Growers who dry flowers for sale must first take off the small leaves around each one, which is slow work by hand. We need the head of a continuous drum trimmer: flowers go in at one end, tumble through while their leaves are sheared off, and come out trimmed at the other. Small farms will buy it as a middle-priced tool, so cost matters, but bruised flowers would matter more.

The head stands on our trolley, whose open frame carries it by its edges and leaves the space beneath free. The trolley's fan (230 V, 6 A) draws off the cuttings through a 100 mm hose, bolted up from below by a flange with four M5 holes on a 125 mm circle. The hose weighs 3 kg. The head works indoors, eight hours a day in season, amid sticky resin, and is wiped with alcohol.

We are a general metalworking firm with machining, sheet and welding shops. Suppliers cast, mould, forge, heat-treat, coat and grind for us, and sell us standard drives and electrics.

| Need | Target or limit |
|---|---|
| Volume | 200 a year |
| Throughput | 8 kg of fresh flowers an hour |
| Flowers | 10 to 60 mm across, kept off the cutting edges |
| Passage | user can slow or quicken it |
| Supply | one 230 V, 50 Hz, 10 A socket for head and fan |
| Size, shut, without plugs | 1,050 x 500 x 500 mm |
| Mass | 40 kg, for two people to lift |
| Daily cleaning | flower path and cutting edges reached without tools |
| Worn edges | user restores the cut without tools |
| Opening for cleaning | under 40 N; stays open by itself |
| Hand load on feed opening or handle | 100 N |
| Safety | opening cuts the cutter's power; no restart by itself; electrics to IEC 60204-1 |

The designer's answer:

**1. What the flowers and the socket allow**

I assume that a flower needs about a minute inside. At 8 kg an hour that is 0.13 kg at a time, so a cage of 6 litres (120 mm inside the rods, 560 mm long) runs nearly empty and the flowers can tumble freely.

The fan takes 6 A of the socket's 10 A. A 0.25 kW single-phase motor at up to 2 A brings the total to 8 A. At 1,365 rpm it gives 1.75 Nm, or 1.9 Nm at a reel geared 24:22. On a 30 mm radius that is 64 N at a blade, which is my cutting load.

**2. A cage that holds flowers and lets leaves through**

Sixty 3 mm stainless rods on a 123 mm circle leave slots of 3.4 mm, or 3.6 mm at worst with their play in the hoops. Forty-four rods would leave 5.8 mm, into which a fingertip can be pressed, and so close to blades ISO 13857 allows only 4 mm slots. A 10 mm flower resting between two rods stays 2.2 mm inside the cage's outer surface, and the blades pass 1 mm outside that, so it keeps 3.2 mm away. Leaves find their way through narrow slots less easily, so throughput must be tested. Slots in a rolled tube could be as wide, but would present square edges to the flowers.

A rod without support over its length would bend about 11 mm under 10 N and strike the reel. Six hoops cut the free length to 84 mm and the bend to 0.04 mm. They are flush with the rods outside.

**3. No axle through the drum**

A 20 mm axle in the 115 mm hoops would leave 47 mm beside it, too little for a 60 mm flower. The drum therefore lies between four acetal rollers, with two more in the cover to keep it down. The rollers' ends stop it creeping downhill. With the cover open it lifts out.

Screwing out two feet by 32 mm over their 604 mm spacing gives a slope of 3 degrees, which sets the passage time.

**4. Reel below, motor beside it**

The reel lies under the drum, where leaves are drawn down and cuttings fall into the suction trough. A motor below the reel would save width, but at 138 mm across it would fill the 126 mm trough. It goes in front instead, under a curved hood.

Ten blades spaced 36 degrees apart twist by 54 degrees, so one or two are always cutting and the load stays even. A bare 20 mm shaft would bend 0.2 mm under 64 N over its 629 mm span, more than the cutting gap. Seven welded discs tie the blades to it and stiffen it. Between discs a 3 mm blade, free for 85 mm, bends about 0.04 mm.

Shaft and blades are 16MnCr5, which can be welded and then hardened. The discs are mild steel.

**5. One motor for two speeds**

A second gearmotor for the drum would add mass and need uncoupling at every cleaning. Instead the reel shaft's 14 mm neck presses on a rubber tyre of 176.6 mm on the drum. That gives 12.6 to 1, or about 99 rpm with the reel at 1,251 rpm. Lifting the drum out parts the drive.

The tyre is squeezed by 1.3 mm, or 1.1 mm once stretching has thinned it, and presses with an estimated 18 N. That carries most of the 21 N that rest on the drum's feed end; the lower rollers there take the remainder and guide it. The price is speed: 99 rpm is 81% of the 122 rpm at which flowers would cling to the cage. A thinner neck would slow the drum, but the neck also carries the belt pulley and its keyway.

**6. A gap set by hand at each end**

The fixed knife must stand about 0.1 mm from the blades. A single central adjuster can't correct a skewed gap, so each end of the knife bar hangs in its own bell crank with its own handwheel. One turn moves the edge by 1 x 30/72 x 8.1/30.1 = 0.11 mm. A stop screw at each end keeps the gap from opening beyond 0.55 mm. Nothing but the blades stops it closing: a stop nut set for a gap of 0.03 mm would let the handwheels make up only 0.07 mm of wear before it needed a spanner. Without one they take up 2.5 x 30/59 x 8.1/30.1 = 0.34 mm, until the stop screws have risen 2.5 mm to the deck. As the knife can be driven into the blades, the reel must turn freely by hand after each setting. A spring compressed by 9 mm at 6.4 N/mm gives 57 N and takes up the play.

The line of cut passes within 1.5 mm of the bar's pivot, so cutting hardly tips the knife. A tail clamped by a knob holds it level. With the drum out and the knob removed, the knife tilts up 75 degrees for wiping.

The bar is stainless 430, which grows with heat as the 420 knife does. Aluminium would save 2 kg but grow 0.14 mm more over 542 mm for 20 K, and bow the edge.

**7. Frame, cover and air**

Two 12 mm aluminium end plates carry reel, drum, knife and cover, joined by three 30 x 12 mm bars. Castings would need the same bores machined afterwards, and patterns too. Notches let the reel lift out with its bearing blocks while the frame stays together.

The cover's holes total 223 cm², against 79 cm² for the port. It opens 110 degrees, past its balance point.

**8. Stopping and not restarting**

A cam on the hinge forces a switch open at about 9 degrees. A relay then drops out, and the cutter's button must be let out and pressed again. Relay, terminals and capacitor sit in a sealed box.

**Making, at 200 a year**

- End plates and arches: cut, milled, drilled, anodised. Inside corners are round.
- Pan and skins: laser cut from aluminium and left bare, so that they earth well. The skins are 3 mm 6061-T6; the pan is 1.5 mm 5754, as 6061-T6 could crack on the press brake.
- Casings, trough: laser and press brake, 1.5 mm stainless 304. Cover, hood and chute are also rolled, so they must unroll flat.
- Bars, blocks, tail: sawn from stock sections, drilled and tapped.
- Drum: rods, hoops, turned rings and collars, TIG welded, then trued.
- Reel: blades pressed to their twist, then welded to the discs, and these to the shaft; hardened and ground as a whole. A last pass with the reel spinning brings all ten edges to one circle.
- Knife: cut, drilled, hardened, ground.
- Bought: motor, HTD 5M belt and pulleys, 6200 bearings, O-rings, feet, knobs, switchgear, screws.

**Assembly**

1. Weld and finish drum, reel and hopper.
2. Screw the bars to the feed plate, add the knife bar in its arms, then the outlet plate.
3. Fit springs and stop screws. Lower in the reel with its belt, then screw on the knife.
4. Fit motor and belt, pan with switch box, feet and trough.
5. Wire and fit the casings, then hood, handwheels and cover switch. Set the knife with paper.
6. Fit skins, drum, cover and hopper.

**Check against the brief**

- Volume: met; no piece needs a mould, and one punch and die twists the 2,000 blades a year.
- Throughput: to be tested.
- Bruising: not shown. At 81% of the clinging speed flowers are lifted and dropped, so real ones must be tried; if they bruise, a smaller motor pulley must slow drum and reel together.
- Cost: not shown; pieces, bought parts and hours must be priced before release.
- Resin, alcohol and eight-hour days: to be tested; the tyre drives by friction, so its grip and wear matter most.
- Hose: met; its 3 kg and the trough's own 3 kg or so put 30 N on each of the trough's end tabs, or 30 x 12.5 / (40 x 1.5² / 6) = 25 MPa, against 210 for stainless 304.
- Flowers: met by geometry; 3.2 mm clear at 10 mm, and a passage 114 mm wide at its narrowest for 60 mm.
- Passage: met, 0 to 3 degrees.
- Supply: met, up to 8 A.
- Size: met; 912 x 447 x 375 mm level, about 416 mm high at full slope.
- Mass: not shown yet; the 38.9 kg as drawn is an estimate, too close to 40 kg to rely on. The steel knife bar alone costs 2 kg, and I keep it for a straight edge. Pan and skins are aluminium instead: in steel they would add 624 cm³ x 5.15 g/cm³ = 3.2 kg, and 42.1 kg would miss the limit. The switches and relay still to come, and any brake, have 1.1 kg left between them, and a brake may take more than that, so the finished head must be weighed; if it is too heavy, the casings must become aluminium too.
- Cleaning: met for drum, chute, knife and the reel's upper side, where turning it by hand brings all ten edges. The trough guards the reel, so one of its screws needs a key.
- Worn edges: met by handwheels and knob for the first 0.34 mm of wear. Tightening the knob can shift the edge by an estimated 0.05 to 0.15 mm, so the gap is always tried with it tight. Beyond 0.34 mm, and after regrinding, the stop screws need a spanner, which misses the need: they and their jam nuts must be made to turn by hand, within reach.
- Opening: estimated at 20 N, to be tested; it stays open by geometry.
- Hand load: to be tested, at the cover's grip too. At the hopper's far rim 100 N x 217 mm / 77 mm puts about 140 N in each of two M5 screws, after the flange has given up to 1 mm.
- Safety: missed. The cutter's power cut and restart lock are met by the circuit, though the cover's front edge rises about 35 mm before the power is cut. The fan has no such lock: with its button in, it starts again when the mains returns. It needs a self-holding relay too. The switch box has no room for it, as 22 mm of the plate is free beside the capacitor and the relay is 27 mm wide, so a larger box or a sealed place outside it must be worked out, and the wiring with it. IEC 60204-1 is to be tested. The reel has no brake, so its run-down must be timed; if a hand can reach the blades before they stop, the motor needs a brake, one that still lets the reel be turned by hand for wiping and setting. The switch doesn't notice a missing drum, and without the drum a hand in the feed opening can reach the blades. So drum and a latch must each work a further switch in the cutter's circuit, the latch's opening before the cover lifts; where these switches sit and what works them must be worked out. The hose flange guards the reel from below. Its four M5 nuts need a spanner, as the trough's screw needs a key, so it is a fixed guard and needs no switch; still, the head must never run without drum and hose. The model below has neither the fan's relay, nor the two switches, nor a brake, and these points hold up its release.

design.py (build123d, millimetres) builds the pieces and their assembly, and ends with product, the parts list, where each made piece names the folder of its shop programs. Its other words: bodies: what moves as one, the first standing still; joins: how the copies of a body hold; joints: a tree, each at 0 in the pose drawn; after: joints that move first; holds_by: the pair that keeps a setting, or hand, or load; stops: copies that meet at the end of a range; loops: pins that close a linkage; couples: gears, screws, belts and cables; followers: pushed along until they touch; springs: their two ends; cables: drawn only; order: each copy with the way it comes from, and how far; show: about six seconds of the product at work; comes_out: pulls right out; part_of: the larger machine; in_place: wound, tied or threaded where it sits; carries: the load of its use; yearly: how many are made in a year; spec: the ratings, loads, sizes and flows of such a product; turn: leaves its place by turning. Part 1 of 3:

FILE: design.py
"""Head of a drum trimmer. The drum lies along x: hopper at -x, outlet at +x, buttons at -y.

In use its feet stand on the open frame of the fan's trolley, and the fan's hose is bolted up to the port from below.
"""
from math import acos, asin, cos, degrees, pi, radians, sin, sqrt, tan

from build123d import *


FEED, OUTLET = -1, 1  # the two ends, as signs of x
SIDES = (OUTLET, FEED)
UP = (Align.CENTER, Align.CENTER, Align.MIN)
DOWN = (Align.CENTER, Align.CENTER, Align.MAX)
PITCH = {2.5: 0.45, 3: 0.5, 4: 0.7, 5: 0.8, 6: 1, 8: 1.25}  # ISO coarse threads
CLEAR = {3: 3.4, 4: 4.8, 5: 5.5, 6: 6.6, 8: 9}  # ISO 273 clearance holes
SUNK = 2.24  # head of an ISO 10642 screw, in diameters
SHEET, BEND_R = 1.5, 1.5
BEND = SHEET + BEND_R
CORNER, END_CHAMFER = 3.2, 0.5  # inside corners of milled outlines; ends of turned pieces


def polar(centre, radius, angle):
    """A point (y, z); the angle runs from the rear over the top."""
    return centre[0] + radius * cos(radians(angle)), centre[1] + radius * sin(radians(angle))


# Body
LENGTH, WIDTH, FOOT_H, FOOT_D = 650, 440, 20, 40
FRONT_TOP, REAR_TOP, TOP_R = 175, 200, 4
SKIN, PLATE = 3, 12
OUTER = LENGTH / 2 - SKIN
INNER = OUTER - PLATE
LEG_Y, LEG_TOP, LEG_R = 181, 95, 6
SKIN_SCREWS = [(s * y, z) for s in (-1, 1) for y, z in ((201, 156), (102, 136), (201, 40))]
CUT_TOP, CUT_X, CUT_FOOT_X, CUT_ANGLE, CUT_LEG = 97.5, 190, 267, 65, 12.5  # the casings' leg cut-out and its flanges
FRONT_DECK_Y, REAR_DECK_Y = (-190, -105), (170, 200)  # screws
DECK_THREADS = [(y, top - SHEET) for ys, top in ((FRONT_DECK_Y, FRONT_TOP), (REAR_DECK_Y, REAR_TOP)) for y in ys]
FOOT_X, FOOT_Y = 302, 201
FOOT_STUD, FOOT_NUT_H, FOOT_DISC = 60, 6.8, (30, 2)  # 32 of the stud tilt the drum by 3 degrees
FOOT_RECESS, FOOT_RECESS_D = FOOT_NUT_H - SHEET, 18  # takes the lock nut when the foot is right in
BLOCK_L, BLOCK_W, BLOCK_H, BLOCK_PITCH, BLOCK_SCREW_Z, TAB_SCREW_X = 40, 30, 26, 18, 30, 276
BLOCK_SCREWS = [(s * FOOT_Y + k * BLOCK_PITCH / 2, BLOCK_SCREW_Z) for s in (-1, 1) for k in (-1, 1)]
PAN_Z, PAN_Y, PAN_X, PAN_TOP, PAN_SCREW_X = 48, 204, 244, 97, 258
PAN_EAR_X, PAN_EAR_Y = 279, 215
BAR_W, BAR_H, BAR_PITCH, BAR_THREAD, EDGE_THREAD = 30, 12, 16, 16, 10  # cross bars and blind threads
LOW_BAR_Y, LOW_BAR_Z = LEG_Y + 9, PAN_Z + SHEET + BAR_W / 2
BUTTON_X, BUTTON_Z, BUTTON_D, BUTTON_BACK, BUTTON_TABS = (260, 210), 130, 22, 37, 5.5  # cutter, fan
HOOD, HOOD_R, HOOD_X, CAP_X, CAP_LEG = (-111, 124), 86, 229, 225, 17
HOOD_START = degrees(asin((FRONT_TOP - HOOD[1]) / (HOOD_R - SHEET)))
HOOD_STUD_X, HOOD_STUD_PITCH, HOOD_SEAM = 238, 90, 0.2
HOOD_STUDS = [(s * HOOD_STUD_X, HOOD[0] + k * HOOD_STUD_PITCH / 2) for s in SIDES for k in (-1, 1)]

# Drum
DRUM, DRUM_D, RODS, ROD_D, ROD_L = (17, 265), 126, 60, 3, 560  # slots of 3.4 keep fingertips from the blades
ROD_R = (DRUM_D - ROD_D) / 2
HOOPS, HOOP_PITCH, HOOP_T, HOOP_BORE = 6, 86, 2, 115
CAGE_X, CAGE_BORE, END_RING_D, END_RING_T = 283, 117, 152, 4
COLLAR_D, COLLAR_BORE, COLLAR_L = {OUTLET: 140, FEED: 127}, {OUTLET: 134, FEED: 121}, {OUTLET: 87, FEED: 38}
DRIVE_T, DRIVE_D, ROD_SEAT, SPIGOT_H, SPIGOT_PLAY = 9, 170, 3.5, 2, 0.3
TYRE_BORE, TYRE_CORD, TYRE_GROOVE = 162.6, 7, 6.8  # as stretched on; it carries most of the drum's feed end on the reel's neck, and the rollers there guide
ROLLER_D, ROLLER_L, ROLLER_BORE, ROLLER_RECESS, ROLLER_CHAMFER, ROLLER_PLAY = 24, 26.5, 8.2, (14, 7), 3, 0.2
ROLLER_TYRE_BORE, ROLLER_TYRE_CORD, ROLLER_TYRE_AT, ROLLER_GROOVE, ROLLER_LIFT = 19, 3, 12, 3.6, 0.2
ROLLERS = {s: [polar(DRUM, (COLLAR_D[s] + ROLLER_D) / 2 + lift, a) for a, lift in ((225, 0), (315, 0), (90, ROLLER_LIFT))] for s in SIDES}

# Saddles, cover and latches
RING_R, RING_BORE_R, RING_SCREW_R, RING_SCREW_ANGLE = 107.5, 73, 94, 27
COVER_T, SEAM = 1.2, 0.6
PARTING = 0.3  # the face ring parts in a hairline where the cover opens
ARCH_R = RING_R - COVER_T
THROAT_R = {OUTLET: RING_BORE_R, FEED: 66.5}
CATCH, PIVOT = (polar(DRUM, RING_SCREW_R, 180 + k * RING_SCREW_ANGLE) for k in (-1, 1))
UPPER_SCREW, LOWER_SCREW = (polar(DRUM, RING_SCREW_R, k * RING_SCREW_ANGLE) for k in (1, -1))
RING_FOOT_SCREWS = [(DRUM[0] + y, 181.5) for y in (-50, -40, 40, 50)]
HINGE, KNUCKLE_R, LAP_R, HEEL_R, EAR_R, HEEL_ANGLE, OPENING = (135, DRUM[1]), 9, 12.5, 30, 42, 50, 110
SADDLE_LAP, ARCH_LAP, HINGE_BORE, COVER_THREAD = 5.8, 6.4, 8.05, 8
LATCH_T, LATCH_BOSS, LATCH_BORE, LATCH_TOP, LATCH_HEEL, LATCH_SWING = 7.6, 8, 8.1, 316.5, 157, 12
LATCH_LEDGE = (-77, 297)
DETENT, DETENT_HOLE, DETENT_BALL, DETENT_STROKE, DETENT_L = (-78, 250), 2, 2.5, 0.8, 9  # ball plunger M4
DETENT_SUNK = DETENT_BALL / 2 - sqrt(DETENT_BALL**2 - DETENT_HOLE**2) / 2
PIN_D, PIN_L, PIN_HEAD, PIN_HEAD_H = 8, LATCH_T + 0.7, 14, 2.5
CATCH_L, HOOK_PLAY, HOOK_RAMP, ARCH_POCKET = 10, 0.4, (4, 1.5), LATCH_T + 1
COVER_FROM, COVER_TO, COVER_X, COVER_EARS, SKIRT = 4, 195, 304, (25, 149.5), 15
COVER_SCREW_ANGLES = (35, 85, 144)
GRIP_W, GRIP_ROOT, GRIP_LEG = 112, 3, 9
VENT_ROWS, VENT_FIRST, VENT_STEP, VENT_PITCH, VENT_STAGGER, VENT_D = 9, 173, 18.5, 57, 14, (9, 15, 22, 28, 28, 22, 15, 9)
HOPPER_R, HOPPER_RIM_R, HOPPER_TOP, HOPPER_REACH, HOPPER_SLOPE, HOPPER_GAP, HOPPER_T = 57, 100, 371.5, 117, 45, 1, 2
HOPPER_SCREWS = [polar(DRUM, 77, a) for a in (188, -8)]
CHUTE_TOP = HOPPER_TOP - HOPPER_T - DRUM[1]
CHUTE_LONG = HOPPER_R / cos(radians(HOPPER_SLOPE))  # half axis of the chute's cut ends
CHUTE_Z = CHUTE_LONG - HOPPER_R
CHUTE_X = (CHUTE_Z - CHUTE_TOP) / tan(radians(HOPPER_SLOPE))

# Cutter
REEL_R, REEL_L, BLADES, DRUM_GAP = 30, 542, 10, 1
REEL = (DRUM[0], DRUM[1] - DRUM_D / 2 - DRUM_GAP - REEL_R)
BLADE_T, BLADE_ROOT, BLADE_RAKE, BLADE_LAND, BLADE_WEDGE, TWIST = 3, 20, 5, 1.2, 66, 54
BLADE_HEEL = (sqrt(REEL_R**2 - (BLADE_RAKE + BLADE_LAND) ** 2), BLADE_RAKE + BLADE_LAND)  # where the land ends and the relief begins
DISCS, DISC_PITCH, DISC_T, DISC_R = 7, 88, 3, 24.5
SHAFT_D, SEAT_D, JOURNAL_D, NECK_X, SEAT_X, SHOULDER_X = 20, 14, 10, 270, 285, 303
BEARING_D, BEARING_W, BEARING_RELIEF, BEARING_PLAY, BEARING_PRESS = 30, 9, 24, 0.3, 0.01  # 6200 on an m5 journal
HOUSING_W, HOUSING_H, HOUSING_Z, HOUSING_PITCH, HOUSING_PLAY, HOUSING_THREAD = 54, 40, 150, 42, 0.4, 12  # bearing blocks
HOUSING_SCREWS = [REEL[0] + k * HOUSING_PITCH / 2 for k in (-1, 1)]
SHAFT_END = INNER + BEARING_W
SHAFT_STEPS = [(JOURNAL_D + BEARING_PRESS, -SHAFT_END, SHAFT_END), (SEAT_D, -INNER, INNER), (SHAFT_D, -NECK_X, SHOULDER_X)]
KEY_W, KEY_L, KEY_X, KEYWAY_DEPTH = 5, 16, -297, 3  # DIN 6885
KNIFE_Z, KNIFE_W, KNIFE_T, KNIFE_BEVEL, KNIFE_GAP = 200, 50, 3, 15, 0.1
KNIFE_Y = REEL[0] + sqrt((REEL_R + KNIFE_GAP) ** 2 - (KNIFE_Z - REEL[1]) ** 2)
KNIFE_PITCH = 84
KNIFE_SCREWS = [(k * KNIFE_PITCH, 64) for k in range(-3, 4)]
BED_Y, BED_W, BED_H, TRUNNION, KNIFE_TILT = 56, 30, 24, (78, 184), 74.6  # knife bar, its pivot and its swing for cleaning
BED_Z = KNIFE_Z - BED_H
ARM_X, ARM_T, ARM_W, ARM_H, ARM_Z, ARM_PIVOT, ARM_PLAY = 284, 12, 19, 14, 150, (TRUNNION[0], 154), 0.2
ARM_SWING, STOP_GAP = (-0.5, 3.5), 4  # knife gaps of 0.03 to 0.55 with new edges; the stop screw's head ends the swing at the wide gap
TRUNNION_D, TRUNNION_BODY, TRUNNION_IN, ARM_PIN_IN = 10, 14, 18, PLATE - 1
TRUNNION_L, ARM_PIN_L = ARM_X - ARM_T / 2 - ARM_PLAY - REEL_L / 2, INNER - ARM_X - ARM_T / 2 - ARM_PLAY
TRUNNION_PRESS, TRUNNION_RUN = TRUNNION_D + 0.03, TRUNNION_D - 0.05
REST_BAR, STOP_Y, KNOB_Y, REST_SLOT, KNOB_HOLE = (144, BED_Z + BAR_H / 2), 137, 150, (11, CLEAR[6]), 20
TAIL_X, TAIL_W, TAIL_SCREWS, TAIL_MARGIN = -KNIFE_PITCH / 2, 12, (68, 80), 7
KNOB_X, WHEEL_STUD, KNOB_STUD, SLEEVE_D, SLEEVE_H = (ARM_X, -ARM_X, TAIL_X), 60, 30, 12, 8  # two handwheels, and the knob that locks the knife
KNOB_Z = BED_Z + BAR_H + SLEEVE_H
REST_SLOTS = [(x, y - REST_BAR[0]) for xs, y in ((KNOB_X, KNOB_Y), (KNOB_X[:2], STOP_Y)) for x in xs]
SPRING_D, SPRING_WIRE, SPRING_COILS, SPRING_FREE, SPRING_FITTED = 12, 1.6, 8, 35, BED_Z - ARM_Z
BAR_SCREWS = [(s * LOW_BAR_Y, LOW_BAR_Z + k * BAR_PITCH / 2) for s in (-1, 1) for k in (-1, 1)]
BAR_SCREWS += [(REST_BAR[0] + k * BAR_PITCH / 2, REST_BAR[1]) for k in (-1, 1)]

# Drive, suction and electrics
BELT_C, BELT_ANGLE, BELT_W, MOTOR_TEETH, REEL_TEETH, PULLEY_HUB, PULLEY_W = 142.5, 21, 9, 22, 24, 10, 14  # HTD 5M
MOTOR, MOTOR_X, MOTOR_TILT = polar(REEL, BELT_C, 180 + BELT_ANGLE), -260, 10
MOTOR_FLANGE, MOTOR_SPIGOT, MOTOR_PCD, MOTOR_SHAFT = 105, 70, 85, 14  # IEC 71 B14
MOTOR_D, MOTOR_L, MOTOR_FRONT, COWL_L, BOX_W, BOX_OUT, BOX_AT, GLAND = 138, 213, 37, 55, 84, 98, -89, (-26, 84, -20)
MOTOR_SCREWS = [polar(MOTOR, MOTOR_PCD / 2, MOTOR_TILT + 45 + 90 * k) for k in range(4)]
MOUNT_T, MOUNT_BOLTS, MOUNT_SLIDE, SPACER_D, SPACER_WALL = 5, [(-190, 150), (-190, 95), (-53, 107)], 5, 16, 4.5
SPACER_L = INNER + MOTOR_X - MOUNT_T
TROUGH_X, TROUGH_Y, TROUGH_TOP, TAIL_NOTCH_Z = 274.5, (-38, 88), BED_Z - 2, 100
LIP_Z, LIP_ANGLE, LIP_LEG = 184, 34, 30  # points at the drum's axis, and ends 3 from the cage and 24 from the blades
DRAINS, DRAIN_PITCH, DRAIN, DRAIN_Z = 8, 55, (24, 4), 173
HOOD_END = degrees(acos((TROUGH_Y[0] - HOOD_SEAM - HOOD[0]) / HOOD_R))
SHAFT_SLOT, CHEEK_Y, CHEEK_R = SHAFT_D + 3, TRUNNION[0] - 10, {OUTLET: DRUM_D / 2 + 5, FEED: TYRE_BORE / 2 + TYRE_CORD + 3}
PORT_D, PORT_Y, PORT_PCD = 100, sum(TROUGH_Y) / 2, 125  # for the flange of the fan's 100 mm hose, which also guards the reel from below
PORT_STUDS = [polar((0, PORT_Y), PORT_PCD / 2, 45 + 90 * k) for k in range(4)]
WING_X, CLINCH_HOLE = 287, 5.4
PAN_OPENINGS = [((-171, -102), (92, 98)), ((-224, -127), (40, 28))]  # close round the terminal box and its gland
LOUVRE_X, LOUVRE_PITCH, LOUVRES = 20, 14, 17
GUARD_Y, GUARD_X, GUARD_ANGLE, GUARD_LEG, GUARD_MITRE = 96, INNER - 0.5, 120, 55, 16
END_GUARD_Y, END_GUARD_ANGLE, END_GUARD_LEG, FILLER = -46, 25, {OUTLET: 38, FEED: 44}, (7.5, 23)
NIP_GUARD_ANGLE, NIP_GUARD_LEG = 55, 18  # ends 2.3 from the tyre
GUIDE_X, GUIDE_W, GUIDE_Y, GUIDE_ANGLE, GUIDE_LEG, GUIDE_RAMP = DRIVE_T + 1.5 - CAGE_X, 27, -42, 98, 85, (13, 234)
GUARD_PROP = polar(polar((END_GUARD_Y, FRONT_TOP + BEND_R), BEND + 3.8, END_GUARD_ANGLE - 90), 29.5, END_GUARD_ANGLE)
INLET_X, SOCKET_X, SOCKET_Z, SOCKET_CUT = -100, -160, 125, (27.5, 32)  # IEC 60320 snap-in cut-out
SOCKET_PINS = [(-7, 3), (7, 3), (0, 7)]  # live, neutral, earth
GROMMET, DECK_GROMMET = (-266, -127), (300, 122)
GROMMET_SIZE, DECK_GROMMET_SIZE = (20, 15, 25), (8, 5, 12)  # hole, bore and flange
PAN_EARTH, FRONT_EARTH, REAR_EARTH, PLATE_EARTH = (-130, 152), (285, -190), (-200, 180), (160, 122)
EARTH_RINGS, RING_T = (4, 1, 1), 0.75
CLIP_D, CLIP_T, CLIP_REACH, FLOOR_CLIPS, WALL_CLIP_Y, WALL_CLIP_Z = 10, 1.2, 13, [(-297, -30), (-170, 108)], (70, -10), 115
CLIP_R, CLIP_TURNS = CLIP_D / 2 + CLIP_T, (0, 90)
CLIP_STUDS = [polar(at, CLIP_REACH, turn) for at, turn in zip(FLOOR_CLIPS, CLIP_TURNS)]
SMALL_CLIP_D, SMALL_CLIP_REACH, SMALL_CLIP = 5, 11, (DECK_GROMMET[1], 164)  # on the cover switch's cable
CLIP_SCREWS = [(y, WALL_CLIP_Z + CLIP_REACH) for y in WALL_CLIP_Y] + [(SMALL_CLIP[0] - SMALL_CLIP_REACH, SMALL_CLIP[1])]
CASE, CASE_L, CASE_W, CASE_H, CASE_WALL, LID_H, CASE_POST, CASE_LUG = (120, 137), 250, 80, 60, 3, 10, 12, 7  # switch box
CASE_STUDS = [(CASE[0] + s * (CASE_L / 2 + CASE_LUG), CASE[1]) for s in SIDES]
LID_SCREWS = [(s * (CASE_L - CASE_POST) / 2, k * (CASE_W - CASE_POST) / 2) for s in SIDES for k in (-1, 1)]
ENTRY_Y, ENTRY_Z, ENTRY_D, ENTRY_L, GLAND_H = 17, 32, 16, 8, 25
ENTRIES = [(s, k * ENTRY_Y) for s in SIDES for k in (-1, 1)]  # buttons, cover switch, motor, mains
GEAR_L, GEAR_W, GEAR_T, GEAR_Z, GEAR_SCREWS = 200, 60, 5, 9, [(-90, 20), (57.5, -22)]  # the plate in the box
RELAY_X, RELAY_PITCH, RELAY_FLANGE, RELAY_H, RELAY_TABS, STRIP_X, STRIP_PITCH = 80, 43, 2, 36, (18, 14), 40, 24
CAPACITOR, CAPACITOR_D, CAPACITOR_L, CAPACITOR_TAG, CAPACITOR_REACH = (-33, -12), 40, 94, 9, 27
GEAR_THREADS = {2.5: [(STRIP_X, k * STRIP_PITCH / 2) for k in (-1, 1)], 3: [(RELAY_X, k * RELAY_PITCH / 2) for k in (-1, 1)],
                4: [polar(CAPACITOR, CAPACITOR_REACH, 90)]}
SWITCH_T, SWITCH_H, SWITCH_HOLES, SWITCH_CABLE = 10.3, 15.9, [(-11.1, 5.15), (11.1, -5.15)], -10  # V3 size
PLUNGER_Y, PLUNGER_OUT, PLUNGER_TRAVEL = 6.3, 2.8, 2.2  # V3 pin plunger, which switches 14.7 above the lower hole
STRIKER_R, STRIKER_LIFT, STRIKER_PLAY, STRIKER_RAMP, STRIKER_T, STRIKER_GAP = 20, 1.9, 0.3, 14, 6, 0.8
SWITCH_TILT = 12  # about the hinge, so that the switch's screws clear the drum guard
STRIKER_SCREW, PLUNGER_TIP = polar(HINGE, 18, 85), polar(HINGE, STRIKER_R - STRIKER_LIFT, SWITCH_TILT - 90)
SWITCH = polar(polar(PLUNGER_TIP, PLUNGER_OUT + SWITCH_H / 2, SWITCH_TILT - 90), -PLUNGER_Y, SWITCH_TILT)
SWITCH_SCREWS = [polar(polar(SWITCH, y, SWITCH_TILT), z, SWITCH_TILT + 90) for y, z in SWITCH_HOLES]


def on_yz(x, at=(0, 0), way=1):
    """A place on a cross plane, with its z along the drum (way = -1: toward the hopper)."""
    return Location(Plane((x, *at), x_dir=(0, 1, 0), z_dir=(way, 0, 0)))


def facing(at, way):
    return Location(Plane(at, z_dir=way))


def nearest(sketch, *points):
    return [sketch.vertices().sort_by_distance(Vector(point))[0] for point in points]


def tapped(size, depth):
    """A blind thread, drilled three pitches deeper."""
    Cylinder(size / 2, depth, align=DOWN, mode=Mode.SUBTRACT)
    Cylinder((size - PITCH[size]) / 2, depth + 3 * PITCH[size], align=DOWN, mode=Mode.SUBTRACT)


def countersunk(size):
    CounterSinkHole(CLEAR[size] / 2, SUNK * size / 2, counter_sink_angle=90)


def flange(start, end, side, angle, leg, radius=BEND_R, mitres=(0, 0), sheet=SHEET):
    """A bend toward side, with its leg, on the sheet's edge from start to end (counter-clockwise is outward, seen from side)."""
    along = Vector(start) - Vector(end)
    with BuildPart() as bent:
        with BuildSketch(Plane.XZ):
            Rectangle(along.length, sheet, align=(Align.MIN, Align.MAX))
        revolve(axis=Axis((0, 0, radius), (1, 0, 0)), revolution_arc=angle)
        with BuildSketch(Location((0, *polar((0, radius), radius, angle - 90)), (angle, 0, 0))):
            Polygon((0, 0), (along.length, 0), (along.length - mitres[0], leg), (mitres[1], leg), align=None)
        extrude(amount=-sheet)
    return Plane(end, x_dir=along, z_dir=side).location * bent.part


def make_tube(d, bore, length):
    with BuildPart() as tube:
        Cylinder(d / 2, length, align=UP)
        if bore:
            Hole(bore / 2)
    return tube.part


# Frame. Plates are drawn in (y, z), with the inner face on their plane and the outer face above it.

def saddle_pocket():
    """Room for the latch lever; its lower edge stops the open lever."""
    heel = polar(PIVOT, 30, LATCH_HEEL + LATCH_SWING)
    with BuildSketch() as pocket:
        Polygon(heel, PIVOT, polar(DRUM, 70, 180 + RING_SCREW_ANGLE), (-50, DRUM[1] + 10), (heel[0], DRUM[1] + 10), align=None)
        with Locations(DRUM):
            Circle(RING_SCREW_R - LATCH_BOSS - 0.5, mode=Mode.SUBTRACT)
        with Locations(PIVOT):
            Circle(LATCH_BOSS + 0.5)
    return pocket.sketch

def end_plate_outline(side):
    y, front, rear = WIDTH / 2, FRONT_TOP - SHEET, REAR_TOP - SHEET
    stop, ear = polar(HINGE, EAR_R, HEEL_ANGLE - OPENING), polar(DRUM, RING_R - 2, -26)
    with BuildSketch() as outline:
        with Locations(DRUM):
            Circle(RING_R)
            Rectangle(WIDTH, WIDTH, align=(Align.CENTER, Align.MIN), mode=Mode.SUBTRACT)
        Polygon((-y, FOOT_H), (-LEG_Y, FOOT_H), (-LEG_Y, LEG_TOP), (LEG_Y, LEG_TOP), (LEG_Y, FOOT_H), (y, FOOT_H),
                (y, rear), (DRUM[0], rear), (DRUM[0], front), (-y, front), align=None)
        chamfer(nearest(outline, (-y, front), (y, rear)), 8.5)  # clears the casings' top bend
        Polygon(ear, stop, HINGE, (DRUM[0] + RING_R - 2, DRUM[1]), align=None)  # hinge ear
        with Locations(HINGE):
            Circle(KNUCKLE_R)
        with Locations(DRUM):
            Circle(THROAT_R[side], mode=Mode.SUBTRACT)
        fillet(nearest(outline, (-LEG_Y, LEG_TOP), (LEG_Y, LEG_TOP)), LEG_R)
        fillet(nearest(outline, (-40, front), (100, rear), ear, polar(HINGE, KNUCKLE_R, 180),
                       polar(HINGE, KNUCKLE_R, HEEL_ANGLE - OPENING)), CORNER)
        with Locations((REEL[0], HOUSING_Z)):  # the reel lifts out of this notch with its bearing block
            Rectangle(HOUSING_W + HOUSING_PLAY, DRUM[1] - HOUSING_Z, align=(Align.CENTER, Align.MIN), mode=Mode.SUBTRACT)
        with Locations((REEL[0], HOUSING_Z + CORNER)), GridLocations(HOUSING_W + HOUSING_PLAY, 0, 2, 1):
            Circle(CORNER, mode=Mode.SUBTRACT)
    return outline.sketch


def end_plate_threads(side):
    """Threads through an end plate, by size."""
    if side == FEED:
        return {4: SKIN_SCREWS + [GUARD_PROP], 5: HOPPER_SCREWS, 6: ROLLERS[side][:2] + [HINGE]}
    return {3: RING_FOOT_SCREWS + SWITCH_SCREWS, 4: SKIN_SCREWS + CLIP_SCREWS + [GUARD_PROP, LOWER_SCREW, PLATE_EARTH], 6: ROLLERS[side][:2] + [HINGE]}


def end_plate_sinks(side):
    """Countersunk holes in an end plate, by size."""
    return {4: [PIVOT], 5: BLOCK_SCREWS, 6: BAR_SCREWS + MOUNT_BOLTS} if side == FEED else {5: BLOCK_SCREWS, 6: BAR_SCREWS}


def make_end_plate(side):
    with BuildPart() as plate:
        extrude(end_plate_outline(side), PLATE, dir=(0, 0, 1))
        extrude(saddle_pocket(), LATCH_T, dir=(0, 0, 1), mode=Mode.SUBTRACT)
        with Locations(HINGE):
            Cylinder(LAP_R, SADDLE_LAP, align=UP, mode=Mode.SUBTRACT)
        for at, d in ((ARM_PIVOT, TRUNNION_D), (DETENT, DETENT_HOLE)):
            with Locations(at):
                Hole(d / 2)
        for size, points in end_plate_threads(side).items():
            with Locations(*points):
                Hole(size / 2)
        for size, points in end_plate_sinks(side).items():
            with Locations(*[(*point, PLATE) for point in points]):
                countersunk(size)
        if side == OUTLET:
            with Locations(PIVOT):
                Hole(CLEAR[4] / 2)
        with Locations(*[facing((*point, PLATE / 2), (0, 1, 0)) for point in DECK_THREADS]):
            tapped(4, EDGE_THREAD)
        with Locations(*[facing((y, HOUSING_Z, PLATE / 2), (0, 1, 0)) for y in HOUSING_SCREWS]):
            tapped(5, HOUSING_THREAD)
        if side == FEED:
            mirror(about=Plane.XY, mode=Mode.REPLACE)
    return plate.part


def make_bearing_block():
    with BuildPart() as block:
        with Locations((0, HOUSING_Z - REEL[1])):
            Box(HOUSING_W, HOUSING_H, PLATE, align=(Align.CENTER, Align.MIN, Align.MIN))
        Cylinder(BEARING_D / 2, BEARING_W + BEARING_PLAY, align=UP, mode=Mode.SUBTRACT)  # H7 seat of bearing 6200
        Hole(BEARING_RELIEF / 2)
        with Locations(*[facing((y - REEL[0], 0, PLATE / 2), (0, 1, 0)) for y in HOUSING_SCREWS]):
            Hole(CLEAR[5] / 2)
    return block.part


def make_skin(side):
    y = WIDTH / 2
    with BuildPart() as skin:
        with BuildSketch() as outline:
            Polygon((-y, FOOT_H), (-LEG_Y, FOOT_H), (-LEG_Y, LEG_TOP), (LEG_Y, LEG_TOP), (LEG_Y, FOOT_H), (y, FOOT_H),
                    (y, REAR_TOP), (DRUM[0], REAR_TOP), (DRUM[0], FRONT_TOP), (-y, FRONT_TOP), align=None)
            fillet(nearest(outline, (-LEG_Y, LEG_TOP), (LEG_Y, LEG_TOP)), LEG_R)
            fillet(nearest(outline, (-y, FRONT_TOP), (y, REAR_TOP)), TOP_R + SHEET)
            with BuildSketch(mode=Mode.SUBTRACT):  # notch for the face ring
                with Locations(DRUM):
                    Circle(RING_R + SEAM)
                with Locations((0, FRONT_TOP)):
                    Rectangle(WIDTH, WIDTH, align=(Align.CENTER, Align.MAX), mode=Mode.SUBTRACT)
        extrude(amount=SKIN)
        with Locations(*[(*point, SKIN) for point in SKIN_SCREWS]):
            countersunk(4)
        if side == FEED:
            mirror(about=Plane.XY, mode=Mode.REPLACE)
    return skin.part


def face_ring_screws(upper):
    return {4: [CATCH, UPPER_SCREW]} if upper else {4: [PIVOT, LOWER_SCREW], 3: RING_FOOT_SCREWS}


def make_face_ring(upper):
    """Half of the ring round the outlet collar: the upper one swings with the cover."""
    low, high = (DRUM[1] + PARTING / 2, DRUM[1] + 2 * RING_R) if upper else (FRONT_TOP + SEAM, DRUM[1] - PARTING / 2)
    with BuildPart() as ring:
        with BuildSketch():
            with Locations(DRUM):
                Circle(RING_R)
                Circle(RING_BORE_R, mode=Mode.SUBTRACT)
            with Locations((0, (low + high) / 2)):
                Rectangle(WIDTH, high - low, mode=Mode.INTERSECT)
        extrude(amount=SKIN)
        for size, points in face_ring_screws(upper).items():
            with Locations(*[(*point, SKIN) for point in points]):
                countersunk(size)
    return ring.part


def cross_bar():
    with BuildPart() as bar:
        Box(2 * INNER, BAR_W, BAR_H)
        with Locations(*[facing((s * INNER, k * BAR_PITCH / 2, 0), (s, 0, 0)) for s in SIDES for k in (-1, 1)]):
            tapped(6, BAR_THREAD)
    return bar.part


def make_low_bar():
    with BuildPart() as bar:
        add(cross_bar())
        with Locations(*[facing((s * PAN_SCREW_X, -BAR_W / 2, 0), (0, -1, 0)) for s in SIDES]):
            tapped(4, EDGE_THREAD)
    return bar.part


def make_rest_bar():
    """The handwheels pull the arms up toward it, and the knob clamps the knife's tail to its underside."""
    with BuildPart() as bar:
        add(cross_bar())
        with BuildSketch():  # the studs follow the knife as it is set up to a reground reel
            with Locations(*REST_SLOTS):
                SlotOverall(*REST_SLOT, rotation=90)
        extrude(amount=BAR_H, both=True, mode=Mode.SUBTRACT)
    return bar.part


def make_foot_block():
    with BuildPart() as block:
        Box(BLOCK_L, BLOCK_W, BLOCK_H, align=(Align.MAX, Align.CENTER, Align.MIN))
        with Locations((FOOT_X - INNER, 0)):
            Hole(8 / 2)
        with Locations(facing((TAB_SCREW_X - INNER, 0, 0), (0, 0, -1))):
            tapped(4, EDGE_THREAD)
        with Locations(*[facing((0, k * BLOCK_PITCH / 2, BLOCK_SCREW_Z - FOOT_H - SHEET), (1, 0, 0)) for k in (-1, 1)]):
            tapped(5, EDGE_THREAD)
    return block.part


# Sheet metal

def grommet_seat(at, hole, toward, mode):
    """A hole that is open on one side, so that the grommet slides in with its wired cable."""
    with Locations(at):
        Circle(hole / 2, mode=mode)
        Rectangle(30, hole - 1.2, rotation=toward, align=(Align.MIN, Align.CENTER), mode=mode)


def casing(top, deck_to):
    """A side panel that faces -y, with its deck folded in as far as deck_to."""
    y, x, low, high = SHEET - WIDTH / 2, INNER - 0.5, FOOT_H + BEND, top - SHEET - TOP_R
    with BuildPart() as panel:
        with BuildSketch(Plane.XZ.offset(-y)):
            Polygon((0, CUT_TOP), (CUT_X, CUT_TOP), (CUT_FOOT_X, low), (x, low), (x, high - 2), (OUTER, high - 2),
                    (OUTER, high), (0, high), align=None)
            mirror(about=Plane.YZ)
        extrude(amount=SHEET)
        add(flange((-OUTER, y, high), (OUTER, y, high), (0, 1, 0), 90, deck_to - y - TOP_R, TOP_R))
        add(flange((CUT_X - 2.5, y, CUT_TOP), (2.5 - CUT_X, y, CUT_TOP), (0, 1, 0), CUT_ANGLE, CUT_LEG, mitres=(5, 5)))
        slope = Edge.make_line((CUT_FOOT_X, y, low), (CUT_X, y, CUT_TOP))
        leg = flange(slope @ 0.04, slope @ 0.975, (0, 1, 0), CUT_ANGLE, CUT_LEG, mitres=(5, 5))
        tab = flange((x, y, low), (INNER - BLOCK_L, y, low), (0, 1, 0), 90, BLOCK_W - 3)  # screwed to the foot block
        add([leg, tab, leg.mirror(Plane.YZ), tab.mirror(Plane.YZ)])
        with BuildSketch(Plane.XY.offset(FOOT_H)):
            with Locations((TAB_SCREW_X, -FOOT_Y)):
                Circle(CLEAR[4] / 2)
            with Locations((FOOT_X - 9, -FOOT_Y - 8)):
                RectangleRounded(BLOCK_W, BLOCK_W, 3, align=Align.MIN)  # clear of the foot's lock nut
            mirror(about=Plane.YZ)
        extrude(amount=SHEET, mode=Mode.SUBTRACT)
    return panel.part


def make_front_casing():
    with BuildPart() as panel:
        add(casing(FRONT_TOP, TROUGH_Y[0] - 0.5))
        with BuildSketch(Plane.XY.offset(FRONT_TOP)):
            with Locations((0, HOOD[0] - 65)):
                Rectangle(2 * CAP_X - 1, WIDTH, align=(Align.CENTER, Align.MIN))  # the motor rises into the hood
            with Locations((INNER - 0.5, -62), (SEAT_X - 1.5, END_GUARD_Y)):
                Rectangle(60, 60, align=Align.MIN)  # clear of the saddle and the guard's bend
            with Locations(*[(INNER + PLATE / 2, y) for y in FRONT_DECK_Y]):
                Circle(CLEAR[4] / 2)
            with Locations(*HOOD_STUDS[:2]):
                Circle(4 / 2)
            mirror(about=Plane.YZ)
            with Locations((GUIDE_X - 1.5, END_GUARD_Y), (GUIDE_X + GUIDE_W + 1.5, GUIDE_Y)):
                Rectangle(40, 40, align=(Align.MAX, Align.MIN))  # clear of the nip guard's and the guide's bends
            with Locations(FRONT_EARTH):
                Circle(4 / 2)
        extrude(amount=-SHEET, mode=Mode.SUBTRACT)
        with BuildSketch(Plane.XY.offset(FRONT_TOP)):
            with Locations((SEAT_X - 1.5, END_GUARD_Y)):
                Rectangle(*FILLER, align=(Align.MAX, Align.MIN))  # shuts the gap between trough and guard
        extrude(amount=-SHEET)
        add(flange((GUIDE_X - 3, END_GUARD_Y, FRONT_TOP), (1 - SEAT_X, END_GUARD_Y, FRONT_TOP), (0, 0, 1),
                   NIP_GUARD_ANGLE, NIP_GUARD_LEG))  # keeps fingers from the tyre's nip
        add(flange((GUIDE_X + GUIDE_W, GUIDE_Y, FRONT_TOP), (GUIDE_X, GUIDE_Y, FRONT_TOP), (0, 0, 1), GUIDE_ANGLE, GUIDE_LEG))
        with BuildSketch(Plane.XZ):  # the guide's slope leads the drive ring past the knife's end as the drum is laid in
            Polygon((GUIDE_X, GUIDE_RAMP[1]), (GUIDE_X + GUIDE_RAMP[0], DRUM[1]), (GUIDE_X, DRUM[1]), align=None)
        extrude(amount=DRUM_D, both=True, mode=Mode.SUBTRACT)
        for s in SIDES:  # guards over the belt, and over the reel's other end
            ends = [(x, END_GUARD_Y, FRONT_TOP) for x in sorted((s * (SEAT_X + 0.5), s * (INNER - 0.5)), reverse=True)]
            add(flange(*ends, (0, 0, 1), END_GUARD_ANGLE, END_GUARD_LEG[s]))
        with Locations(*[facing((x, -WIDTH / 2, BUTTON_Z), (0, -1, 0)) for x in BUTTON_X]):
            Hole(BUTTON_D / 2 + 0.15, SHEET)
    return panel.part


def make_rear_casing():
    with BuildPart() as panel:
        add(casing(REAR_TOP, -GUARD_Y), rotation=(0, 0, 180))
        with BuildSketch(Plane.XY.offset(REAR_TOP)):
            with Locations((GUARD_X, DECK_GROMMET[1])):
                Rectangle(60, 60, align=(Align.MIN, Align.MAX))  # clear of the saddle
            with Locations(*[(INNER + PLATE / 2, y) for y in REAR_DECK_Y]):
                Circle(CLEAR[4] / 2)
            mirror(about=Plane.YZ)
            with Locations(*[(x, KNOB_Y) for x in KNOB_X]):
                Circle(KNOB_HOLE / 2)
            grommet_seat(DECK_GROMMET, DECK_GROMMET_SIZE[0], 0, Mode.ADD)
            with Locations(REAR_EARTH):
                Circle(4 / 2)
        extrude(amount=-SHEET, mode=Mode.SUBTRACT)
        add(flange((-GUARD_X, GUARD_Y, REAR_TOP), (GUARD_X, GUARD_Y, REAR_TOP), (0, 0, 1), GUARD_ANGLE, GUARD_LEG,
                   mitres=(GUARD_MITRE, GUARD_MITRE)))  # drum guard
        with BuildSketch(Plane.XZ.offset(-WIDTH / 2)):
            with Locations((INLET_X, SOCKET_Z), (SOCKET_X, SOCKET_Z)):
                RectangleRounded(*SOCKET_CUT, 2)
        extrude(amount=SHEET, mode=Mode.SUBTRACT)
    return panel.part


def make_hood():
    """Its rear edge runs on down to the trough, so that what falls behind it stays out of the motor's bay."""
    with BuildPart() as hood:
        for start, x in ((HOOD_START, HOOD_X), (HOOD_END, CAP_X - 1)):
            with BuildSketch(Plane.XY.rotated((start, 0, 0))):
                with Locations((0, HOOD_R - SHEET / 2)):
                    Rectangle(2 * x, SHEET)
            revolve(axis=Axis.X, revolution_arc=180 - HOOD_START - start)
    return hood.part


def make_hood_cap():
    low = FRONT_TOP + BEND - HOOD[1]
    y = sqrt((HOOD_R - SHEET) ** 2 - low**2)
    with BuildPart() as cap:
        with BuildSketch(Plane.YZ):
            Circle(HOOD_R - SHEET)
            with Locations((0, low)):
                Rectangle(WIDTH, WIDTH, align=(Align.CENTER, Align.MAX), mode=Mode.SUBTRACT)
        extrude(amount=SHEET)
        add(flange((SHEET, -y, low), (SHEET, y, low), (1, 0, 0), 90, CAP_LEG))
        with Locations(*[(HOOD_STUD_X - CAP_X, k * HOOD_STUD_PITCH / 2) for k in (-1, 1)]):
            Hole(CLEAR[4] / 2)
    return cap.part


def make_pan():
    x, y, z, end = INNER - 0.5 - BEND, PAN_Y - BEND, PAN_Z + SHEET, LEG_Y - 0.5
    with BuildPart() as pan:
        with BuildSketch(Plane.XY.offset(PAN_Z)):
            Rectangle(2 * x, 2 * end)
            Rectangle(2 * PAN_EAR_X, 2 * y)
            with GridLocations(PAN_X + 2 + PAN_EAR_X, 0, 2, 1):
                RectangleRounded(PAN_EAR_X - PAN_X - 2, 2 * PAN_EAR_Y, 3)  # ears that keep fingers out of the legs
            with Locations((0, PORT_Y)):
                Rectangle(2 * TROUGH_X + 2, TROUGH_Y[1] - TROUGH_Y[0] + 2, mode=Mode.SUBTRACT)
            for centre, size in PAN_OPENINGS:
                with Locations(centre):
                    RectangleRounded(*size, 4, mode=Mode.SUBTRACT)
            with Locations((LOUVRE_X, MOTOR[0])), GridLocations(LOUVRE_PITCH, 0, LOUVRES, 1):
                SlotOverall(90, 6, rotation=90, mode=Mode.SUBTRACT)  # the motor's cooling air
            grommet_seat(GROMMET, GROMMET_SIZE[0], 0, Mode.SUBTRACT)
            with GridLocations(2 * PAN_SCREW_X, 2 * LOW_BAR_Y, 2, 2):
                Circle(CLEAR[4] / 2, mode=Mode.SUBTRACT)
            for d, points in ((CLINCH_HOLE, [(s * WING_X, DRUM[0]) for s in SIDES]), (4, [PAN_EARTH, *CLIP_STUDS, *CASE_STUDS])):
                with Locations(*points):
                    Circle(d / 2, mode=Mode.SUBTRACT)
        extrude(amount=SHEET)
        for s in SIDES:
            add(flange((s * x, -s * end, z), (s * x, s * end, z), (0, 0, 1), 90, PAN_TOP - PAN_Z - BEND))
            add(flange((s * PAN_X, s * y, z), (-s * PAN_X, s * y, z), (0, 0, 1), 90, PAN_TOP - PAN_Z - BEND))
    return pan.part

def make_trough():
    """Suction box under the reel; it drops out through the pan, into the trolley. As it guards reel and belt, one of its two screws needs a key."""
    x, front, rear, wall = TROUGH_X - BEND, TROUGH_Y[0] + BEND, TROUGH_Y[1] - BEND, TROUGH_Y[0] + SHEET
    low = PAN_Z + BEND_R
    with BuildPart() as trough:
        with BuildSketch(Plane.XY.offset(PAN_Z - SHEET)):
            Polygon((0, front), (x, front), (x, front + 2), (TROUGH_X, front + 2), (TROUGH_X, rear), (0, rear), align=None)
            mirror(about=Plane.YZ)
            with Locations((0, DRUM[0])):
                RectangleRounded(2 * WING_X + 24, 40, 8)
                with GridLocations(2 * WING_X, 0, 2, 1):
                    Circle(CLEAR[4] / 2, mode=Mode.SUBTRACT)
            with Locations((0, PORT_Y)):
                Circle(PORT_D / 2, mode=Mode.SUBTRACT)
            with Locations(*PORT_STUDS):
                Circle(5 / 2, mode=Mode.SUBTRACT)
        extrude(amount=SHEET)
        add(flange((TROUGH_X, rear, PAN_Z), (-TROUGH_X, rear, PAN_Z), (0, 0, 1), 90, TROUGH_TOP - low))
        add(flange((-x, front, PAN_Z), (x, front, PAN_Z), (0, 0, 1), 90, LIP_Z - low))
        add(flange((-x, wall, LIP_Z), (x, wall, LIP_Z), (0, 1, 0), LIP_ANGLE, LIP_LEG))  # keeps fingers from the reel
        flap = flange((x, wall, TROUGH_TOP), (x, wall, low + 0.5), (0, 1, 0), 90, rear + 1 - front)
        add([flap, flap.mirror(Plane.YZ)])
        foot = (front + 1, LIP_Z)
        for s in SIDES:  # cheeks that shut the reel's ends, up to the drum
            with BuildSketch(Plane.YZ.offset(s * (TROUGH_X - SHEET / 2))):
                Polygon((foot[0], TROUGH_TOP), (CHEEK_Y, TROUGH_TOP), (CHEEK_Y, KNIFE_Z + KNIFE_T),
                        polar(foot, LIP_LEG + 5, 90 - LIP_ANGLE), foot, align=None)
                with Locations(DRUM):
                    Circle(CHEEK_R[s], mode=Mode.SUBTRACT)
            extrude(amount=SHEET / 2, both=True)
        with BuildSketch(Plane.YZ):
            SlotCenterPoint(DRUM, REEL, SHAFT_SLOT)
        extrude(amount=INNER, both=True, mode=Mode.SUBTRACT)
        with BuildSketch(Plane.XZ.offset(-wall)):  # they drain the gutter behind the hood
            with Locations((0, DRAIN_Z)), GridLocations(DRAIN_PITCH, 0, DRAINS, 1):
                SlotOverall(*DRAIN)
        extrude(amount=SHEET, mode=Mode.SUBTRACT)
        with Locations((TAIL_X, TROUGH_Y[1], TAIL_NOTCH_Z)):
            Box(TAIL_W + 2, 2 * BEND, TROUGH_TOP, align=UP, mode=Mode.SUBTRACT)  # the knife's tail swings through
    return trough.part


def round_drum(angle, x=0, radius=RING_R):
    """A place on the cover, about the drum's axis, with z outward and x along the drum."""
    return Rot(angle - 90, 0, 0) * Pos(x, 0, radius)


def make_cover():
    edge = round_drum(COVER_TO, radius=ARCH_R)  # its y runs down the skirt
    with BuildPart() as cover:
        for start, end, x in ((COVER_FROM, COVER_TO, COVER_X), (*COVER_EARS, OUTER)):
            with BuildSketch(Plane.XY.rotated((start, 0, 0))):
                with Locations((0, ARCH_R + COVER_T / 2)):
                    Rectangle(2 * x, COVER_T)
            revolve(axis=Axis.X, revolution_arc=end - start)
        with BuildSketch(edge) as skirt:
            Rectangle(2 * COVER_X, SKIRT, align=(Align.CENTER, Align.MAX))
            with Locations((0, -GRIP_ROOT)):
                Rectangle(GRIP_W + 4, SKIRT, align=(Align.CENTER, Align.MAX), mode=Mode.SUBTRACT)
            fillet(skirt.vertices().group_by(Axis.Y)[0], 3)
        extrude(amount=COVER_T)
        add(edge * flange((-GRIP_W / 2, -GRIP_ROOT, COVER_T), (GRIP_W / 2, -GRIP_ROOT, COVER_T), (0, 0, 1), 90, GRIP_LEG, mitres=(4, 4), sheet=COVER_T))
        for k, d in enumerate(VENT_D):
            x = (k - (len(VENT_D) - 1) / 2) * VENT_PITCH
            with Locations(*[round_drum(VENT_FIRST - row * VENT_STEP, x + VENT_STAGGER * (-1) ** row) for row in range(VENT_ROWS)]):
                Hole(d / 2, 4)
        with Locations(*[round_drum(a, s * (INNER + PLATE / 2)) for s in SIDES for a in COVER_SCREW_ANGLES]):
            Hole(CLEAR[4] / 2, 4)
    return cover.part


def arch_outline(side):
    lug = polar(DRUM, ARCH_R - 2, 18)
    with BuildSketch() as outline:
        with Locations(DRUM):
            Circle(ARCH_R)
            Circle(THROAT_R[side], mode=Mode.SUBTRACT)
            Rectangle(WIDTH, WIDTH, align=(Align.CENTER, Align.MAX), mode=Mode.SUBTRACT)
        Polygon(HINGE, polar(HINGE, HEEL_R, HEEL_ANGLE), lug, (DRUM[0] + ARCH_R - 4, DRUM[1]), align=None)  # its heel stops the open cover
        with Locations(HINGE):
            Circle(KNUCKLE_R)
        fillet(nearest(outline, lug, polar(HINGE, KNUCKLE_R, 180), polar(HINGE, KNUCKLE_R, HEEL_ANGLE)), CORNER)
    return outline.sketch


def arch_pocket():
    """Room for the latch lever's hook."""
    with BuildSketch() as pocket:
        with Locations((CATCH[0] + LATCH_BOSS + 0.5, LATCH_TOP + 1)):
            RectangleRounded(45, 62, CORNER, align=Align.MAX)
    return pocket.sketch


def make_arch(side):
    with BuildPart() as arch:
        extrude(arch_outline(side), PLATE, dir=(0, 0, 1))
        extrude(arch_pocket(), ARCH_POCKET, dir=(0, 0, 1), mode=Mode.SUBTRACT)
        with Locations((*HINGE, PLATE)):
            Hole(LAP_R, ARCH_LAP)
            Hole(HINGE_BORE / 2)
        with Locations(ROLLERS[side][2]):
            Hole(6 / 2)
        with Locations((*CATCH, PLATE)):
            countersunk(4) if side == FEED else Hole(CLEAR[4] / 2)
        with Locations(*[facing((*polar(DRUM, ARCH_R, a), PLATE / 2), (*polar((0, 0), 1, a), 0)) for a in COVER_SCREW_ANGLES]):
            tapped(4, COVER_THREAD)
        if side == FEED:
            mirror(about=Plane.XY, mode=Mode.REPLACE)
        else:
            with Locations(UPPER_SCREW, STRIKER_SCREW):
                Hole(4 / 2)
    return arch.part


def make_latch():
    heel, nose, hook = polar(PIVOT, 30, LATCH_HEEL), CATCH[0] + 6, CATCH[1] + PIN_D / 2 + HOOK_PLAY
    with BuildPart() as latch:
        with BuildSketch():
            Polygon(heel, PIVOT, (nose, PIVOT[1] + 3), (nose, LATCH_TOP), (heel[0], LATCH_TOP), align=None)
            with Locations(DRUM):
                Circle(RING_R, mode=Mode.INTERSECT)
                Circle(RING_SCREW_R - LATCH_BOSS + 0.2, mode=Mode.SUBTRACT)
            with Locations(PIVOT):
                Circle(LATCH_BOSS)
                Circle(LATCH_BORE / 2, mode=Mode.SUBTRACT)
            with Locations((CATCH[0] - PIN_D / 2, hook)):
                RectangleRounded(30, PIN_D + 3 * HOOK_PLAY, 2, align=(Align.MIN, Align.MAX), mode=Mode.SUBTRACT)  # hook
            Polygon((nose - HOOK_RAMP[0], hook), (nose, hook), (nose, hook + HOOK_RAMP[1]), align=None, mode=Mode.SUBTRACT)  # draws the cover down
            with Locations(LATCH_LEDGE):
                RectangleRounded(20, 30, 3, align=(Align.MAX, Align.MIN), mode=Mode.SUBTRACT)  # a thumb on this ledge tips it open
        extrude(amount=LATCH_T)
        with Locations(DETENT):
            Hole(4 / 2)  # the plunger's ball drops into a hole in the saddle when the lever is shut
    return latch.part


def make_latch_pin():
    with BuildPart() as pin:
        Cylinder(PIN_D / 2, PIN_L, align=DOWN)
        Cylinder(PIN_HEAD / 2, PIN_HEAD_H, align=UP)
        chamfer(pin.edges().sort_by(Axis.Z)[-1], END_CHAMFER)
        Hole(4 / 2)
    return pin.part


def make_catch_pin():
    return make_tube(PIN_D, 4, CATCH_L)


def make_striker():
    """A cam on the cover's hinge. As the cover lifts it forces the switch open, and it stays over the plunger."""
    low, hinge = STRIKER_R - STRIKER_LIFT - STRIKER_PLAY, (0, 0)
    screw = Vector(STRIKER_SCREW) - Vector(HINGE)
    foot, top, end = (polar(hinge, r, SWITCH_TILT + a) for r, a in ((low, -90), (STRIKER_R, STRIKER_RAMP - 90), (STRIKER_R, OPENING - 75)))
    with BuildPart() as striker:
        with BuildSketch():
            with BuildLine():
                Polyline(end, (0, screw.Y), (-6, 0), polar(foot, -6, SWITCH_TILT), foot, top)
                RadiusArc(top, end, -STRIKER_R)
            make_face()
            Circle(12)
            SlotCenterPoint(screw / 2, screw, 13)
            Circle(13.4 / 2, mode=Mode.SUBTRACT)  # on the hinge screw's head
            with Locations(screw):
                Circle(CLEAR[4] / 2, mode=Mode.SUBTRACT)
        extrude(amount=STRIKER_T)
    return striker.part


# Hopper. Its origin is on the drum's axis, in the back of the flange.

def make_hopper_flange():
    high, low = CHUTE_TOP - HOPPER_T, FRONT_TOP + 2 - DRUM[1]
    with BuildPart() as rim:
        with BuildSketch(Plane.YZ):
            Circle(HOPPER_RIM_R)
            Rectangle(2 * HOPPER_RIM_R, high, align=(Align.CENTER, Align.MIN))
            with Locations((0, low)):
                Rectangle(WIDTH, WIDTH, align=(Align.CENTER, Align.MAX), mode=Mode.SUBTRACT)
            with Locations((0, CHUTE_Z)):
                Ellipse(HOPPER_R, CHUTE_LONG, mode=Mode.SUBTRACT)
                Rectangle(2 * HOPPER_R, high, align=(Align.CENTER, Align.MIN), mode=Mode.SUBTRACT)
            with Locations(*[(y - DRUM[0], z - DRUM[1]) for y, z in HOPPER_SCREWS]):
                Circle(CLEAR[5] / 2, mode=Mode.SUBTRACT)
        extrude(amount=HOPPER_T)
        for y in (-HOPPER_RIM_R, HOPPER_R):
            add(flange((0, y, high), (0, y + HOPPER_RIM_R - HOPPER_R, high), (-1, 0, 0), 90, 1, HOPPER_T, sheet=HOPPER_T))
        with BuildSketch(Plane.XY.offset(CHUTE_TOP)):
            with Locations((-HOPPER_REACH, 0)):
                Circle(HOPPER_RIM_R)
                Rectangle(HOPPER_REACH - HOPPER_T, 2 * HOPPER_RIM_R, align=(Align.MIN, Align.CENTER))
            with Locations((CHUTE_X, 0)):
                Ellipse(CHUTE_LONG, HOPPER_R, mode=Mode.SUBTRACT)
                Rectangle(HOPPER_REACH, 2 * HOPPER_R, align=(Align.MIN, Align.CENTER), mode=Mode.SUBTRACT)
        extrude(amount=HOPPER_T)
    return rim.part


def make_chute():
    """A sloping half pipe with two flat cheeks, cut square to the sheet."""
    slope = Plane((0, 0, CHUTE_Z), x_dir=(0, 1, 0), z_dir=(CHUTE_X, 0, CHUTE_TOP - CHUTE_Z))
    with BuildPart() as hollow:
        with BuildSketch(slope):
            with Locations((0, -HOPPER_REACH / 2)):
                SlotCenterToCenter(HOPPER_REACH, 2 * HOPPER_R, rotation=90)
        extrude(amount=WIDTH, both=True)
        with BuildSketch(Plane.XZ):
            Polygon((0, -WIDTH), (0, CHUTE_TOP - BEND), (-BEND, CHUTE_TOP), (-WIDTH, CHUTE_TOP), (-WIDTH, -WIDTH), align=None)
        extrude(amount=WIDTH, both=True, mode=Mode.INTERSECT)
    with BuildPart() as chute:
        for face in hollow.faces().filter_by(GeomType.CYLINDER) + hollow.faces().filter_by(Plane.XZ):
            add(Solid.thicken(face, SHEET))
    return chute.part


# Drum

def make_hoop(d=DRUM_D):
    with BuildPart() as hoop:
        with BuildSketch():
            Circle(d / 2)  # flush with the rods, to pass the reel
            Circle(HOOP_BORE / 2, mode=Mode.SUBTRACT)
            with PolarLocations(ROD_R + ROD_D, RODS):
                SlotCenterToCenter(2 * ROD_D, ROD_D + 0.2, mode=Mode.SUBTRACT)
        extrude(amount=HOOP_T / 2, both=True)
    return hoop.part


def cage_ring(side, d, thickness):
    """Its spigot centres a collar, and the blind seats of the rods set the cage's length."""
    with BuildPart() as ring:
        Cylinder(d / 2, thickness, align=UP)
        Cylinder((COLLAR_BORE[side] - SPIGOT_PLAY) / 2, SPIGOT_H, align=DOWN)
        Hole(CAGE_BORE / 2)
        with Locations((0, 0, thickness)), PolarLocations(ROD_R, RODS):
            Hole(ROD_D / 2 + 0.05, ROD_SEAT)
    return ring.part


def make_end_ring():
    """It runs against the rollers' ends, so that the drum can't creep downhill."""
    return cage_ring(OUTLET, END_RING_D, END_RING_T)


def make_drive_ring():
    with BuildPart() as ring:
        add(cage_ring(FEED, DRIVE_D, DRIVE_T))
        with BuildSketch(Plane.XZ):
            with Locations((TYRE_BORE / 2, DRIVE_T / 2)):
                Rectangle(TYRE_CORD, TYRE_GROOVE, align=(Align.MIN, Align.CENTER))  # groove for O-ring 155 x 7
        revolve(axis=Axis.Z, mode=Mode.SUBTRACT)
    return ring.part


def make_collar(side):
    with BuildPart() as collar:
        Cylinder(COLLAR_D[side] / 2, COLLAR_L[side], align=UP)
        chamfer(collar.edges().filter_by(GeomType.CIRCLE), END_CHAMFER)
        Hole(COLLAR_BORE[side] / 2)
        chamfer(collar.faces().sort_by(Axis.Z)[-1].inner_wires()[0].edges(), END_CHAMFER)
    return collar.part


def make_rod():
    return make_tube(ROD_D, 0, ROD_L)


def make_roller():
    with BuildPart() as roller:
        Cylinder(ROLLER_D / 2, ROLLER_L, align=UP)
        chamfer(roller.edges().sort_by(Axis.Z)[-1], ROLLER_CHAMFER)  # clears the collar's weld, and leads the drum's ring in
        with Locations((0, 0, ROLLER_L)):
            CounterBoreHole(ROLLER_BORE / 2, ROLLER_RECESS[0] / 2, ROLLER_RECESS[1])  # on an ISO 7379 shoulder screw of 8
        with BuildSketch(Plane.XZ):
            with Locations((ROLLER_TYRE_BORE / 2, ROLLER_TYRE_AT)):
                Rectangle(ROLLER_TYRE_CORD, ROLLER_GROOVE, align=(Align.MIN, Align.CENTER))  # groove for O-ring 18 x 3
        revolve(axis=Axis.Z, mode=Mode.SUBTRACT)
    return roller.part


# Cutter

def twisted(section, length=REEL_L):
    """Sweeps a section, drawn in (y, z), along the reel with the blades' twist."""
    turn = TWIST * length / REEL_L
    return Solid.extrude_linear_with_rotation((on_yz(-length / 2) * section).face().rotate(Axis.X, -turn / 2), (0, 0, 0), (length, 0, 0), turn)


def make_blade():
    """Its land lies on the reel's cylinder, and a relief falls away behind it."""
    back = (BLADE_HEEL[0] - (BLADE_T - BLADE_LAND) / tan(radians(BLADE_WEDGE)), BLADE_RAKE + BLADE_T)
    with BuildPart() as blade:
        with BuildSketch(mode=Mode.PRIVATE) as section:
            Polygon((0, BLADE_RAKE), (REEL_R, BLADE_RAKE), BLADE_HEEL, back, (0, back[1]), align=None)
            Circle(REEL_R, mode=Mode.INTERSECT)
            Circle(BLADE_ROOT, mode=Mode.SUBTRACT)
        add(twisted(section.sketch))
    return blade.part
